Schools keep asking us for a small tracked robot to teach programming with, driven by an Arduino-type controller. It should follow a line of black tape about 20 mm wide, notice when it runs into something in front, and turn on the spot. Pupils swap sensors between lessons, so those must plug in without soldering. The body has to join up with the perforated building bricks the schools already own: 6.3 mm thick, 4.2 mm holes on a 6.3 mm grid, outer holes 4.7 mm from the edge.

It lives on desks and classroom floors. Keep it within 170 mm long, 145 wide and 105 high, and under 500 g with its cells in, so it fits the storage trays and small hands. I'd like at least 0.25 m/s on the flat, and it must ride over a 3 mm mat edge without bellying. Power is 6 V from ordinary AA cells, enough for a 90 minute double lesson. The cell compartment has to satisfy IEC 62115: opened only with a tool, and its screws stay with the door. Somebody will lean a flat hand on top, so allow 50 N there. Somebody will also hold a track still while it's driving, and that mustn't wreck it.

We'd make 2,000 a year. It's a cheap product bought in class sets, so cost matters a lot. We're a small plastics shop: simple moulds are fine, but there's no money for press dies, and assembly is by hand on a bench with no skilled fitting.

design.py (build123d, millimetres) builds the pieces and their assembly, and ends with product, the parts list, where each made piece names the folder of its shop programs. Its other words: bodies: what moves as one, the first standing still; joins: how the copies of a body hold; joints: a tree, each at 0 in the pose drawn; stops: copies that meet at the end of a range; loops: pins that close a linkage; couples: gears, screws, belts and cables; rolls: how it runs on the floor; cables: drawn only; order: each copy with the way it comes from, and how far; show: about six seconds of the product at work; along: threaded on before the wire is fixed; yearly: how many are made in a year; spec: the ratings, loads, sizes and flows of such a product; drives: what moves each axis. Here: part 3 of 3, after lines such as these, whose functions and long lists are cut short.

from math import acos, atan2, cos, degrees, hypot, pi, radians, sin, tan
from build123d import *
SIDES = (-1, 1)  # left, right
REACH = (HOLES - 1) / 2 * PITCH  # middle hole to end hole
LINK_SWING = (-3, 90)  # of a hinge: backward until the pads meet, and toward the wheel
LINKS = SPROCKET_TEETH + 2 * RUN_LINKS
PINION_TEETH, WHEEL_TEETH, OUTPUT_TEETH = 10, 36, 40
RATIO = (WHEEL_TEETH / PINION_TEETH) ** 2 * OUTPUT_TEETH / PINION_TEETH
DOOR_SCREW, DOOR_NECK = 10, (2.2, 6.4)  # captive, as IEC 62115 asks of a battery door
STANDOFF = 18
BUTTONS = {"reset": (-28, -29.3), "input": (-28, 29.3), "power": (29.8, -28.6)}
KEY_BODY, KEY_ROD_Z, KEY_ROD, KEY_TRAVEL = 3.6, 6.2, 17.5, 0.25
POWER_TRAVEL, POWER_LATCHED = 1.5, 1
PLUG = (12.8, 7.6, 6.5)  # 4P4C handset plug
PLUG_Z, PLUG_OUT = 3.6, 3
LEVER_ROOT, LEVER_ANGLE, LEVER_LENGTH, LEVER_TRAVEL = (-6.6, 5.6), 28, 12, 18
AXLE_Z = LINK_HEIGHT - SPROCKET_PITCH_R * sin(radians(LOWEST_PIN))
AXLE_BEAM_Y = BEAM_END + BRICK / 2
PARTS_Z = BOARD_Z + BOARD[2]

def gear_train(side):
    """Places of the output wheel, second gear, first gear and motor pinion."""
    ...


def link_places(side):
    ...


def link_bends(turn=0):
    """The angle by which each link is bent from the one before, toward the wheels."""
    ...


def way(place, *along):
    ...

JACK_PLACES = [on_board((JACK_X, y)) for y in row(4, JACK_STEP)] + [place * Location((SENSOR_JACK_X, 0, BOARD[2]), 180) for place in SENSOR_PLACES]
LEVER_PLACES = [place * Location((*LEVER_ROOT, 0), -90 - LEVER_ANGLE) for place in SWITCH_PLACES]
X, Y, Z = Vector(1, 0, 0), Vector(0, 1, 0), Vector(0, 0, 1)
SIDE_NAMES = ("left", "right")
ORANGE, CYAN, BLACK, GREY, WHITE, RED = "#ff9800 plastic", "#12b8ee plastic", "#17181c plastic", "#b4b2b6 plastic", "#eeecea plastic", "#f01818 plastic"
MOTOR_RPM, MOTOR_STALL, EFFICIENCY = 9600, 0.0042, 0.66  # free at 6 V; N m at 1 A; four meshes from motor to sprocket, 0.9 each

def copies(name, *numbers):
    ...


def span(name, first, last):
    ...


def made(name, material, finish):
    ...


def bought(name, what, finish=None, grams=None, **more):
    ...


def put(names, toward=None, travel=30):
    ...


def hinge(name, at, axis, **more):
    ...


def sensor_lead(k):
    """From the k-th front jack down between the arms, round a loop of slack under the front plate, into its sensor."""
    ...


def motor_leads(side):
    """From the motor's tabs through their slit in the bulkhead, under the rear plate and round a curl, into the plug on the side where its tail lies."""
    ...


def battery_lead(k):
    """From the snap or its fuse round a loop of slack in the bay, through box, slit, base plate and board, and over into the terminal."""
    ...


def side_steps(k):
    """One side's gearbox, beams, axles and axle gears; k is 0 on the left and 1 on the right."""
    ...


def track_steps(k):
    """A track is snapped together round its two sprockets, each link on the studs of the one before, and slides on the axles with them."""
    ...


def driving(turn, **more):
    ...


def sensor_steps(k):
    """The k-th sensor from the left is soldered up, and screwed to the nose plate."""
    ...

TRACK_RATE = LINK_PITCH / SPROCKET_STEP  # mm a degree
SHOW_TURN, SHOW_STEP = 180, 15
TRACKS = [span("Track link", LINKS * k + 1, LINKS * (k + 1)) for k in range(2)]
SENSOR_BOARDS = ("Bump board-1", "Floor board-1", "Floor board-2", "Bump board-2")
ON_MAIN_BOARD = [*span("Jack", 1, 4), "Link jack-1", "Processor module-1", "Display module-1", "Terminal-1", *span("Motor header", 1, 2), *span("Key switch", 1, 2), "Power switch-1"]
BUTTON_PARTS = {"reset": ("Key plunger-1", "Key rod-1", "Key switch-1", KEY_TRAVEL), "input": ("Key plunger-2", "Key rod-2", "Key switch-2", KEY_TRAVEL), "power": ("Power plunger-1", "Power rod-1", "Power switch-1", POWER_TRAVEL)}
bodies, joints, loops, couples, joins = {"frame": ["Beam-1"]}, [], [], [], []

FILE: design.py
for k, (name, side) in enumerate(zip(SIDE_NAMES, SIDES)):
    n, front, rear = k + 1, 2 * k + 1, 2 * k + 2
    for wheel, m, x in (("drive", rear, REACH), ("front sprocket", front, -REACH)):
        bodies[f"{name} {wheel}"] = [f"Sprocket-{m}", f"Axle gear-{m}", f"Axle-{m}", *copies("Bush", m, 4 + m)]
        joints.append(hinge(f"{name} {wheel}", (x, side * AXLE_BEAM_Y, AXLE_Z), Y))
        joins += [[bush_copy, f"Axle-{m}", "press"] for bush_copy in copies("Bush", m, 4 + m)] + [[f"Sprocket-{m}", f"Axle gear-{m}", "press"]]
    stages = {"output": [f"Output wheel-{n}", f"Axle gear-{5 + k}", f"Shaft washer-{n}", f"Shaft screw-{n}"],
              "second gear": [f"Compound gear-{n}"], "first gear": [f"Compound gear-{3 + k}"], "rotor": [f"Motor pinion-{n}", f"Motor rotor-{n}"]}
    for (stage, parts), place in zip(stages.items(), gear_train(side)):
        bodies[f"{name} {stage}"] = parts
        joints.append(hinge(f"{name} {stage}", place.position, Y))
    couples += [{"follows": f"{name} {follows}", "drive": f"{name} {drive}", "ratio": ratio, "between": pair} for follows, drive, ratio, pair in (
        ("output", "drive", -1, copies("Axle gear", 5 + k, rear)),
        ("front sprocket", "output", -1, copies("Axle gear", front, 5 + k)),
        ("second gear", "output", -OUTPUT_TEETH / PINION_TEETH, [f"Compound gear-{n}", f"Output wheel-{n}"]),
        ("first gear", "second gear", -WHEEL_TEETH / PINION_TEETH, copies("Compound gear", 3 + k, n)),
        ("rotor", "first gear", -WHEEL_TEETH / PINION_TEETH, [f"Motor pinion-{n}", f"Compound gear-{3 + k}"]))]
    bodies[f"{name} bumper"] = [f"Bump lever-{n}", f"Bump plunger-{n}"]
    # An obstacle at that corner presses the lever, and the switch's own spring and stops return and limit it
    joints.append(hinge(f"{name} bumper", LEVER_PLACES[k].position, way(LEVER_PLACES[k], 0, 0, 1), range=[0, LEVER_TRAVEL], holds_by="load"))
    joins += [[a, b, "press"] for a, b in (
        (f"Beam-{n}", f"Gear case-{n}"), (f"Beam-{3 + k}", f"Gear case-{n}"), (f"Beam-{n}", "Plate-1"), (f"Beam-{n}", "Plate-2"),
        (f"Gear lid-{n}", "Battery box-1"), (f"Axle gear-{5 + k}", f"Output wheel-{n}"), (f"Retaining washer-{n}", "Battery door-1"),
        (f"Deck strip-{n}", f"Beam-{n}"), (f"Deck strip-{3 + k}", f"Plate-{n}"), (f"Angle beam-{n}", "Plate-1"), (f"Angle beam-{n}", "Beam-5"),
        (f"Long gear pin-{n}", f"Gear case-{n}"), (f"Short gear pin-{n}", f"Gear case-{n}"), (f"Motor pinion-{n}", f"Motor rotor-{n}"))]
    joins.append([f"Door insert-{n}", "Battery box-1", "press"])  # knurled, and melted in with a hot tip
    joins.append([f"Motor plug-{n}", f"Motor header-{n}", "press"])  # held by its spring contacts, and pulled off by hand
    joins += [[f"Motor-{n}", f"Gear lid-{n}", "snap"], [f"Suppressor-{n}", f"Motor-{n}", "solder"]]
    joins += [[f"Floor sensor-{n}", f"Floor board-{n}", "solder"], [f"Bump switch base-{n}", f"Bump board-{n}", "solder"]]
    chain, pins = [f"{name} link {m + 1}" for m in range(LINKS)], [list(place.position) for place in link_places(side)]
    bodies |= {body: [link_copy] for body, link_copy in zip(chain, TRACKS[k])}
    joints.append({"name": chain[0], "type": "slide", "on": "frame", "moves": chain[0], "at": pins[0], "axis": list(X)})
    joints += [hinge(body, pin, -Y, on=before, range=[round(end - bend, 1) for end in LINK_SWING], limp=True)
               for before, body, pin, bend in zip(chain, chain[1:], pins[1:], link_bends()[1:])]
    loops.append({"between": [chain[-1], chain[0]], "at": pins[0], "axis": list(Y)})
    couples.append({"follows": chain[0], "drive": f"{name} front sprocket", "ratio": -TRACK_RATE, "between": [TRACKS[k][0], f"Sprocket-{front}"]})
    joins += [[a, b, "snap"] for a, b in zip(TRACKS[k], TRACKS[k][1:] + TRACKS[k][:1])]
for name, (stem, rod, _, travel) in BUTTON_PARTS.items():
    bodies[f"{name} button"] = [stem, rod]
    # The switch's own spring lifts the button again, and the power switch latches down until its next push
    joints.append({"name": f"{name} button", "type": "slide", "on": "frame", "moves": f"{name} button", "at": [*BUTTONS[name], PARTS_Z], "axis": list(-Z), "range": [0, travel], "holds_by": "hand"})
    joins.append([rod, stem, "press"])
joins += [["Plate-3", "Beam-5", "press"], ["Processor pins-1", "Processor module-1", "solder"], ["Cell fuse-1", "Battery snap-1", "solder"]]
joins.append(["Battery snap-1", "Cell holder-1", "press"])  # held by its sprung sockets, and pulled off by hand
joins += [[part, "Main board-1", "solder"] for part in ON_MAIN_BOARD]  # of the display, only the socket that it plugs into
joins += [[f"Jack-{5 + k}", board, "solder"] for k, board in enumerate(SENSOR_BOARDS)]
joins += [[f"Plug-{n}", f"Jack-{n}", "snap"] for n in range(1, 9)] + [[cell, "Cell holder-1", "snap"] for cell in span("Cell", 1, 4)]

MOTOR_NAME = "brushed DC motor, size 130, 6 V, 9600 rpm, 1 A stalled, knurled shaft"
PROCESSOR_NAME = "Arduino Pro Mini module 5 V 16 MHz on pin headers"
DISPLAY_NAME = "OLED display module 0.96 inch 128 x 64, 5 V, on its socket"
KEY_NAME, POWER_NAME = "tactile switch 6 x 6, 12 V 50 mA", "latching push switch 6 x 6, 30 V 0.1 A"
SWITCH_NAME = "sub-miniature lever switch 12.8 x 5.8, 125 V 1 A, with its own spring"

product = {
    "name": "Tracked teaching robot",
    "yearly": 2000,
    "pieces": {
        **made("Beam", "ABS", ORANGE), **made("Plate", "ABS", CYAN), **made("Angle beam", "ABS", ORANGE), **made("Deck strip", "ABS", BLACK),
        **made("Track link", "acetal (POM)", BLACK), **made("Sprocket", "ABS", GREY), **made("Axle gear", "ABS", GREY),
        **made("Axle", "steel C45", "zinc steel"), **made("Bush", "TPE", RED),
        **made("Gear case", "ABS", "#8e8e8a plastic"), **made("Gear lid", "ABS", "#8e8e8a plastic"),
        **made("Output wheel", "PA6", WHITE), **made("Compound gear", "acetal (POM)", WHITE), **made("Motor pinion", "PA6", WHITE),
        **made("Battery box", "ABS", BLACK), **made("Battery door", "ABS", BLACK),
        **made("Base plate", "acrylic", "clear"), **made("Cover", "acrylic", "clear"),
        **made("Key rod", "HDPE", WHITE), **made("Power rod", "HDPE", WHITE),
        **made("Main board", "FR4", "green"), **made("Floor board", "FR4", "green"), **made("Bump board", "FR4", "green"),
        **bought("Long gear pin", "steel pin 2 x 16, knurled at one end", "steel", 0.39, material="steel C45"),
        **bought("Short gear pin", "steel pin 2 x 14, knurled at one end", "steel", 0.34, material="steel C45"),
        **bought("Motor", MOTOR_NAME, "zinc steel", 12.5), **bought("Motor rotor", MOTOR_NAME, "copper", 5.5),
        **bought("Suppressor", "ceramic disc capacitor 100 nF 50 V", "#c8781e plastic", 0.1),
        **bought("Case screw", "TAPPING 2.2x6.5"), **bought("Box screw", "TAPPING 2.9x13"), **bought("Post screw", "TAPPING 2.9x9.5"),
        **bought("Shaft screw", "TAPPING 2.2x6.5"), **bought("Shaft washer", "ISO7089 M2.5"),
        **bought("Door screw", "captive pan head screw M3 x 10, necked to 2.2", "zinc steel", 0.7, material="steel C45",
                 threads=[{"male": True, "d": 3, "pitch": 0.5, "from": [0, 0, -DOOR_NECK[1]], "to": [0, 0, -DOOR_SCREW]}]),
        **bought("Retaining washer", "nylon retaining washer for an M3 captive screw", WHITE, 0.01, material="PA6", flexible=True),
        **bought("Cover screw", "ISO7045 M3x8"), **bought("Corner screw", "ISO7045 M3x14"), **bought("Sensor screw", "ISO7045 M3x16"),
        **bought("Nut", "ISO4032 M3"), **bought("Lock nut", "ISO10511 M3"), **bought("Door insert", "INSERT M3x4"),
        **bought("Nylon washer", "NYLON M3"), **bought("Steel washer", "ISO7089 M3"),
        **bought("Standoff", "nylon hexagon standoff M3 x 18, tapped through", WHITE, 0.4, material="PA6",
                 threads=[{"male": False, "d": 3, "pitch": 0.5, "from": [0, 0, end], "to": [0, 0, STANDOFF / 2]} for end in (0, STANDOFF)]),
        **bought("Sensor spacer", "nylon spacer 3.2 x 6 x 2", WHITE, 0.05, material="PA6"),
        **bought("Lead spacer", "nylon LED spacer 4 x 11.5", WHITE, 0.2, material="PA6"),
        **bought("Cell holder", "battery holder for 4 AA cells, 6 V, with springs and snap studs", BLACK, 14), **bought("Cell", "CELL AA", grams=23),
        **bought("Battery snap", "battery snap, PP3 size, with its leads", BLACK, 1.2), **bought("Cell fuse", "resettable strap fuse 15 V, holds 1.75 A", "nickel", 0.3),
        **bought("Jack", "modular jack 4P4C, 616E, 1.5 A", "#a9aec8 plastic", 1.6), **bought("Plug", "modular plug 4P4C, crimped on its lead", "clear", 0.8),
        **bought("Link jack", "modular jack 8P8C", "#25282e plastic", 2.6),
        **bought("Processor module", PROCESSOR_NAME, "#141a26 plastic", 2.6), **bought("Processor pins", PROCESSOR_NAME, "nickel", 1.2),
        **bought("Display module", DISPLAY_NAME, "#1464d2 plastic", 2.6), **bought("Display glass", DISPLAY_NAME, "#0c1830 plastic", 1.9),
        **bought("Terminal", "screw terminal, 2 poles, 5 mm pitch, 10 A", "#58b858 plastic", 1.6),
        **bought("Motor header", "angled pin header 1 x 2, 2.54 mm, 3 A", BLACK, 0.15), **bought("Motor plug", "crimp socket housing 1 x 2, 2.54 mm, 3 A", "#30333c plastic", 0.3),
        **bought("Key switch", KEY_NAME, BLACK, 0.2), **bought("Key plunger", KEY_NAME, RED, 0.08),
        **bought("Power switch", POWER_NAME, BLACK, 0.2), **bought("Power switch cap", POWER_NAME, "#dcdce4 plastic", 0.2),
        **bought("Power plunger", POWER_NAME, "#1c78e6 plastic", 0.1),
        **bought("Floor sensor", "reflective optical sensor TCRT5000L with 15 mm leads, 20 mA", BLACK, 0.4),
        **bought("Bump switch", SWITCH_NAME, "#25262c plastic", 0.3), **bought("Bump switch base", SWITCH_NAME, WHITE, 0.3),
        **bought("Bump lever", SWITCH_NAME, "stainless steel", 0.12), **bought("Bump plunger", SWITCH_NAME, RED, 0.01),
    },
    "bodies": bodies,
    "joins": joins,
    "joints": joints,
    "loops": loops,
    "couples": couples,
    "stops": [{"joint": f"{name} button", "at": travel, "between": [stem, case]} for name, (stem, _, case, travel) in BUTTON_PARTS.items()],

    "drives": [{"joint": f"{name} drive", "by": [f"Motor-{n}", f"Motor rotor-{n}"], "rated": round(MOTOR_STALL * RATIO * EFFICIENCY / 3, 3),
                "peak": round(MOTOR_STALL * RATIO * EFFICIENCY, 2), "speed": round(6 * MOTOR_RPM / RATIO)} for n, name in enumerate(SIDE_NAMES, 1)],
    # No wheel touches the floor: it rolls on the lower runs of its tracks, which stand still there.
    "rolls": {"along": list(-X), "wheels": []},
    # Rails: BAT, 6 V from four AA cells, 0.6 A running: by the snap, the strap fuse and the battery leads to the terminal, a 1.5 A resettable fuse and a reverse-polarity transistor.
    #   VM, 6 V, 1.6 A with both motors starting, as the cells sag: BAT through the transistor that the power button switches, so that this button stops the drives.
    #   5 V, 0.5 A, from a step-up converter and a low-drop regulator, which hold it down to 2.5 V on VM: 0.09 A for processor, display, buzzer and sensors, the rest for the add-on ports.
    # Left motor: bridge B of the TB6612 (speed D5, direction D12), by the red and black leads to the right rear plug. Right motor: bridge A (D6, D11), by the left rear plug.
    #   Each has a resettable fuse that holds 0.35 A and opens within seconds of a stall. No brakes or encoders.
    # Sensors, each by a flat lead with 5 V, ground and signal: right bumper A0, right floor sensor A1, left floor sensor A2, left bumper A3.
    # Buttons on the board: reset to RST, input to D10.
    "cables": [*(lead for k in range(4) for lead in sensor_lead(k)), *(lead for side in SIDES for lead in motor_leads(side)), battery_lead(0), battery_lead(1)],
    "order": [
        *side_steps(0), *side_steps(1),
        put("@left side"), put("Plate-2", X, 10), put("@right side", -X, 110), put("Plate-1", -X, 10),
        put(span("Deck strip", 1, 2), Z, 10), put(span("Deck strip", 3, 4), Z, 10),
        {"group": "battery box", "steps": [put("Battery box-1"), put(span("Door insert", 1, 2), Z, 35)]},
        put("@battery box", -Z, 70), put(span("Steel washer", 1, 2), -X, 5), put(span("Box screw", 1, 2), -X, 20),
        put(span("Steel washer", 3, 4), X, 5), put(span("Box screw", 3, 4), X, 20),
        {"group": "nose", "steps": [put("Plate-3"), *(step for k in (1, 2, 0, 3) for step in sensor_steps(k))]},
        put(span("Angle beam", 1, 2), -X, 10), put("Beam-5", -X, 10), put("@nose", -X, 40),
        {"group": "base plate", "steps": [put("Base plate-1"), put(span("Corner screw", 1, 4), -Z, 16), put(span("Nut", 1, 4), Z, 15)]},
        put("@base plate", Z, 10), put(span("Post screw", 1, 2), Z, 15), put(span("Nylon washer", 1, 4), Z, 14),
        {"group": "main board", "steps": [
            put("Main board-1"), put([*span("Jack", 1, 4), "Link jack-1", "Terminal-1", *span("Motor header", 1, 2)], Z, 20),
            *(put([f"Key switch-{n}", f"Key plunger-{n}"], Z, 20) for n in (1, 2)), put(["Power switch-1", "Power switch cap-1", "Power plunger-1"], Z, 20),
            put(["Processor module-1", "Processor pins-1"], Z, 20), put(["Display module-1", "Display glass-1"], Z, 20)]},
        put("@main board", Z, 15), put(span("Standoff", 1, 4), Z, 20), put([rod for _, rod, _, _ in BUTTON_PARTS.values()], Z, 15),
        put("Cover-1", Z, 12), put(span("Cover screw", 1, 4), Z, 10),
        *track_steps(0), *track_steps(1),
        *({"put": [f"Plug-{n}"], "path": [way(place, -(PLUG[0] - PLUG_OUT + 0.3), 0, 0), [0, 0, 3]]} for n, place in enumerate(JACK_PLACES, 1)),
        put(span("Motor plug", 1, 2), X, 10),
        # The snap's leads go up through roof, slit and boards as the controller is built on; the loaded holder is plugged to the snap below the box's mouth
        {"group": "cells", "steps": [put("Cell holder-1"), put(span("Cell", 1, 2), -Z, 15), put(span("Cell", 3, 4), Z, 15), put("Battery snap-1", X, 10), put("Cell fuse-1", Z, 5)]},
        {"group": "door", "steps": [put("Battery door-1"), put(span("Door screw", 1, 2), -Z, 15), put(span("Retaining washer", 1, 2), Z, 12)]},
        put("@cells", -Z, 40), put("@door", -Z, 15),
    ],
    "show": [
        {"move": {"power button": POWER_TRAVEL}, "seconds": 0.4}, {"move": {"power button": POWER_LATCHED, "input button": KEY_TRAVEL}, "seconds": 0.4},
        {"move": {"input button": 0}, "seconds": 0.2},
        *(driving(turn) for turn in range(SHOW_STEP, SHOW_TURN, SHOW_STEP)),
        *(driving(turn, **{f"{name} bumper": pressed for name in SIDE_NAMES}) for turn, pressed in ((SHOW_TURN, LEVER_TRAVEL), (SHOW_TURN - SHOW_STEP, 0))),
        *(driving(turn) for turn in range(SHOW_TURN - 2 * SHOW_STEP, -1, -SHOW_STEP)),
    ],
    # It carries no payload; the load is a pupil's hand leaning on the cover.
    "spec": {"grams": 470, "volts": 6, "loads": [{"on": "Cover-1", "newtons": 50, "way": list(-Z)}]},
}
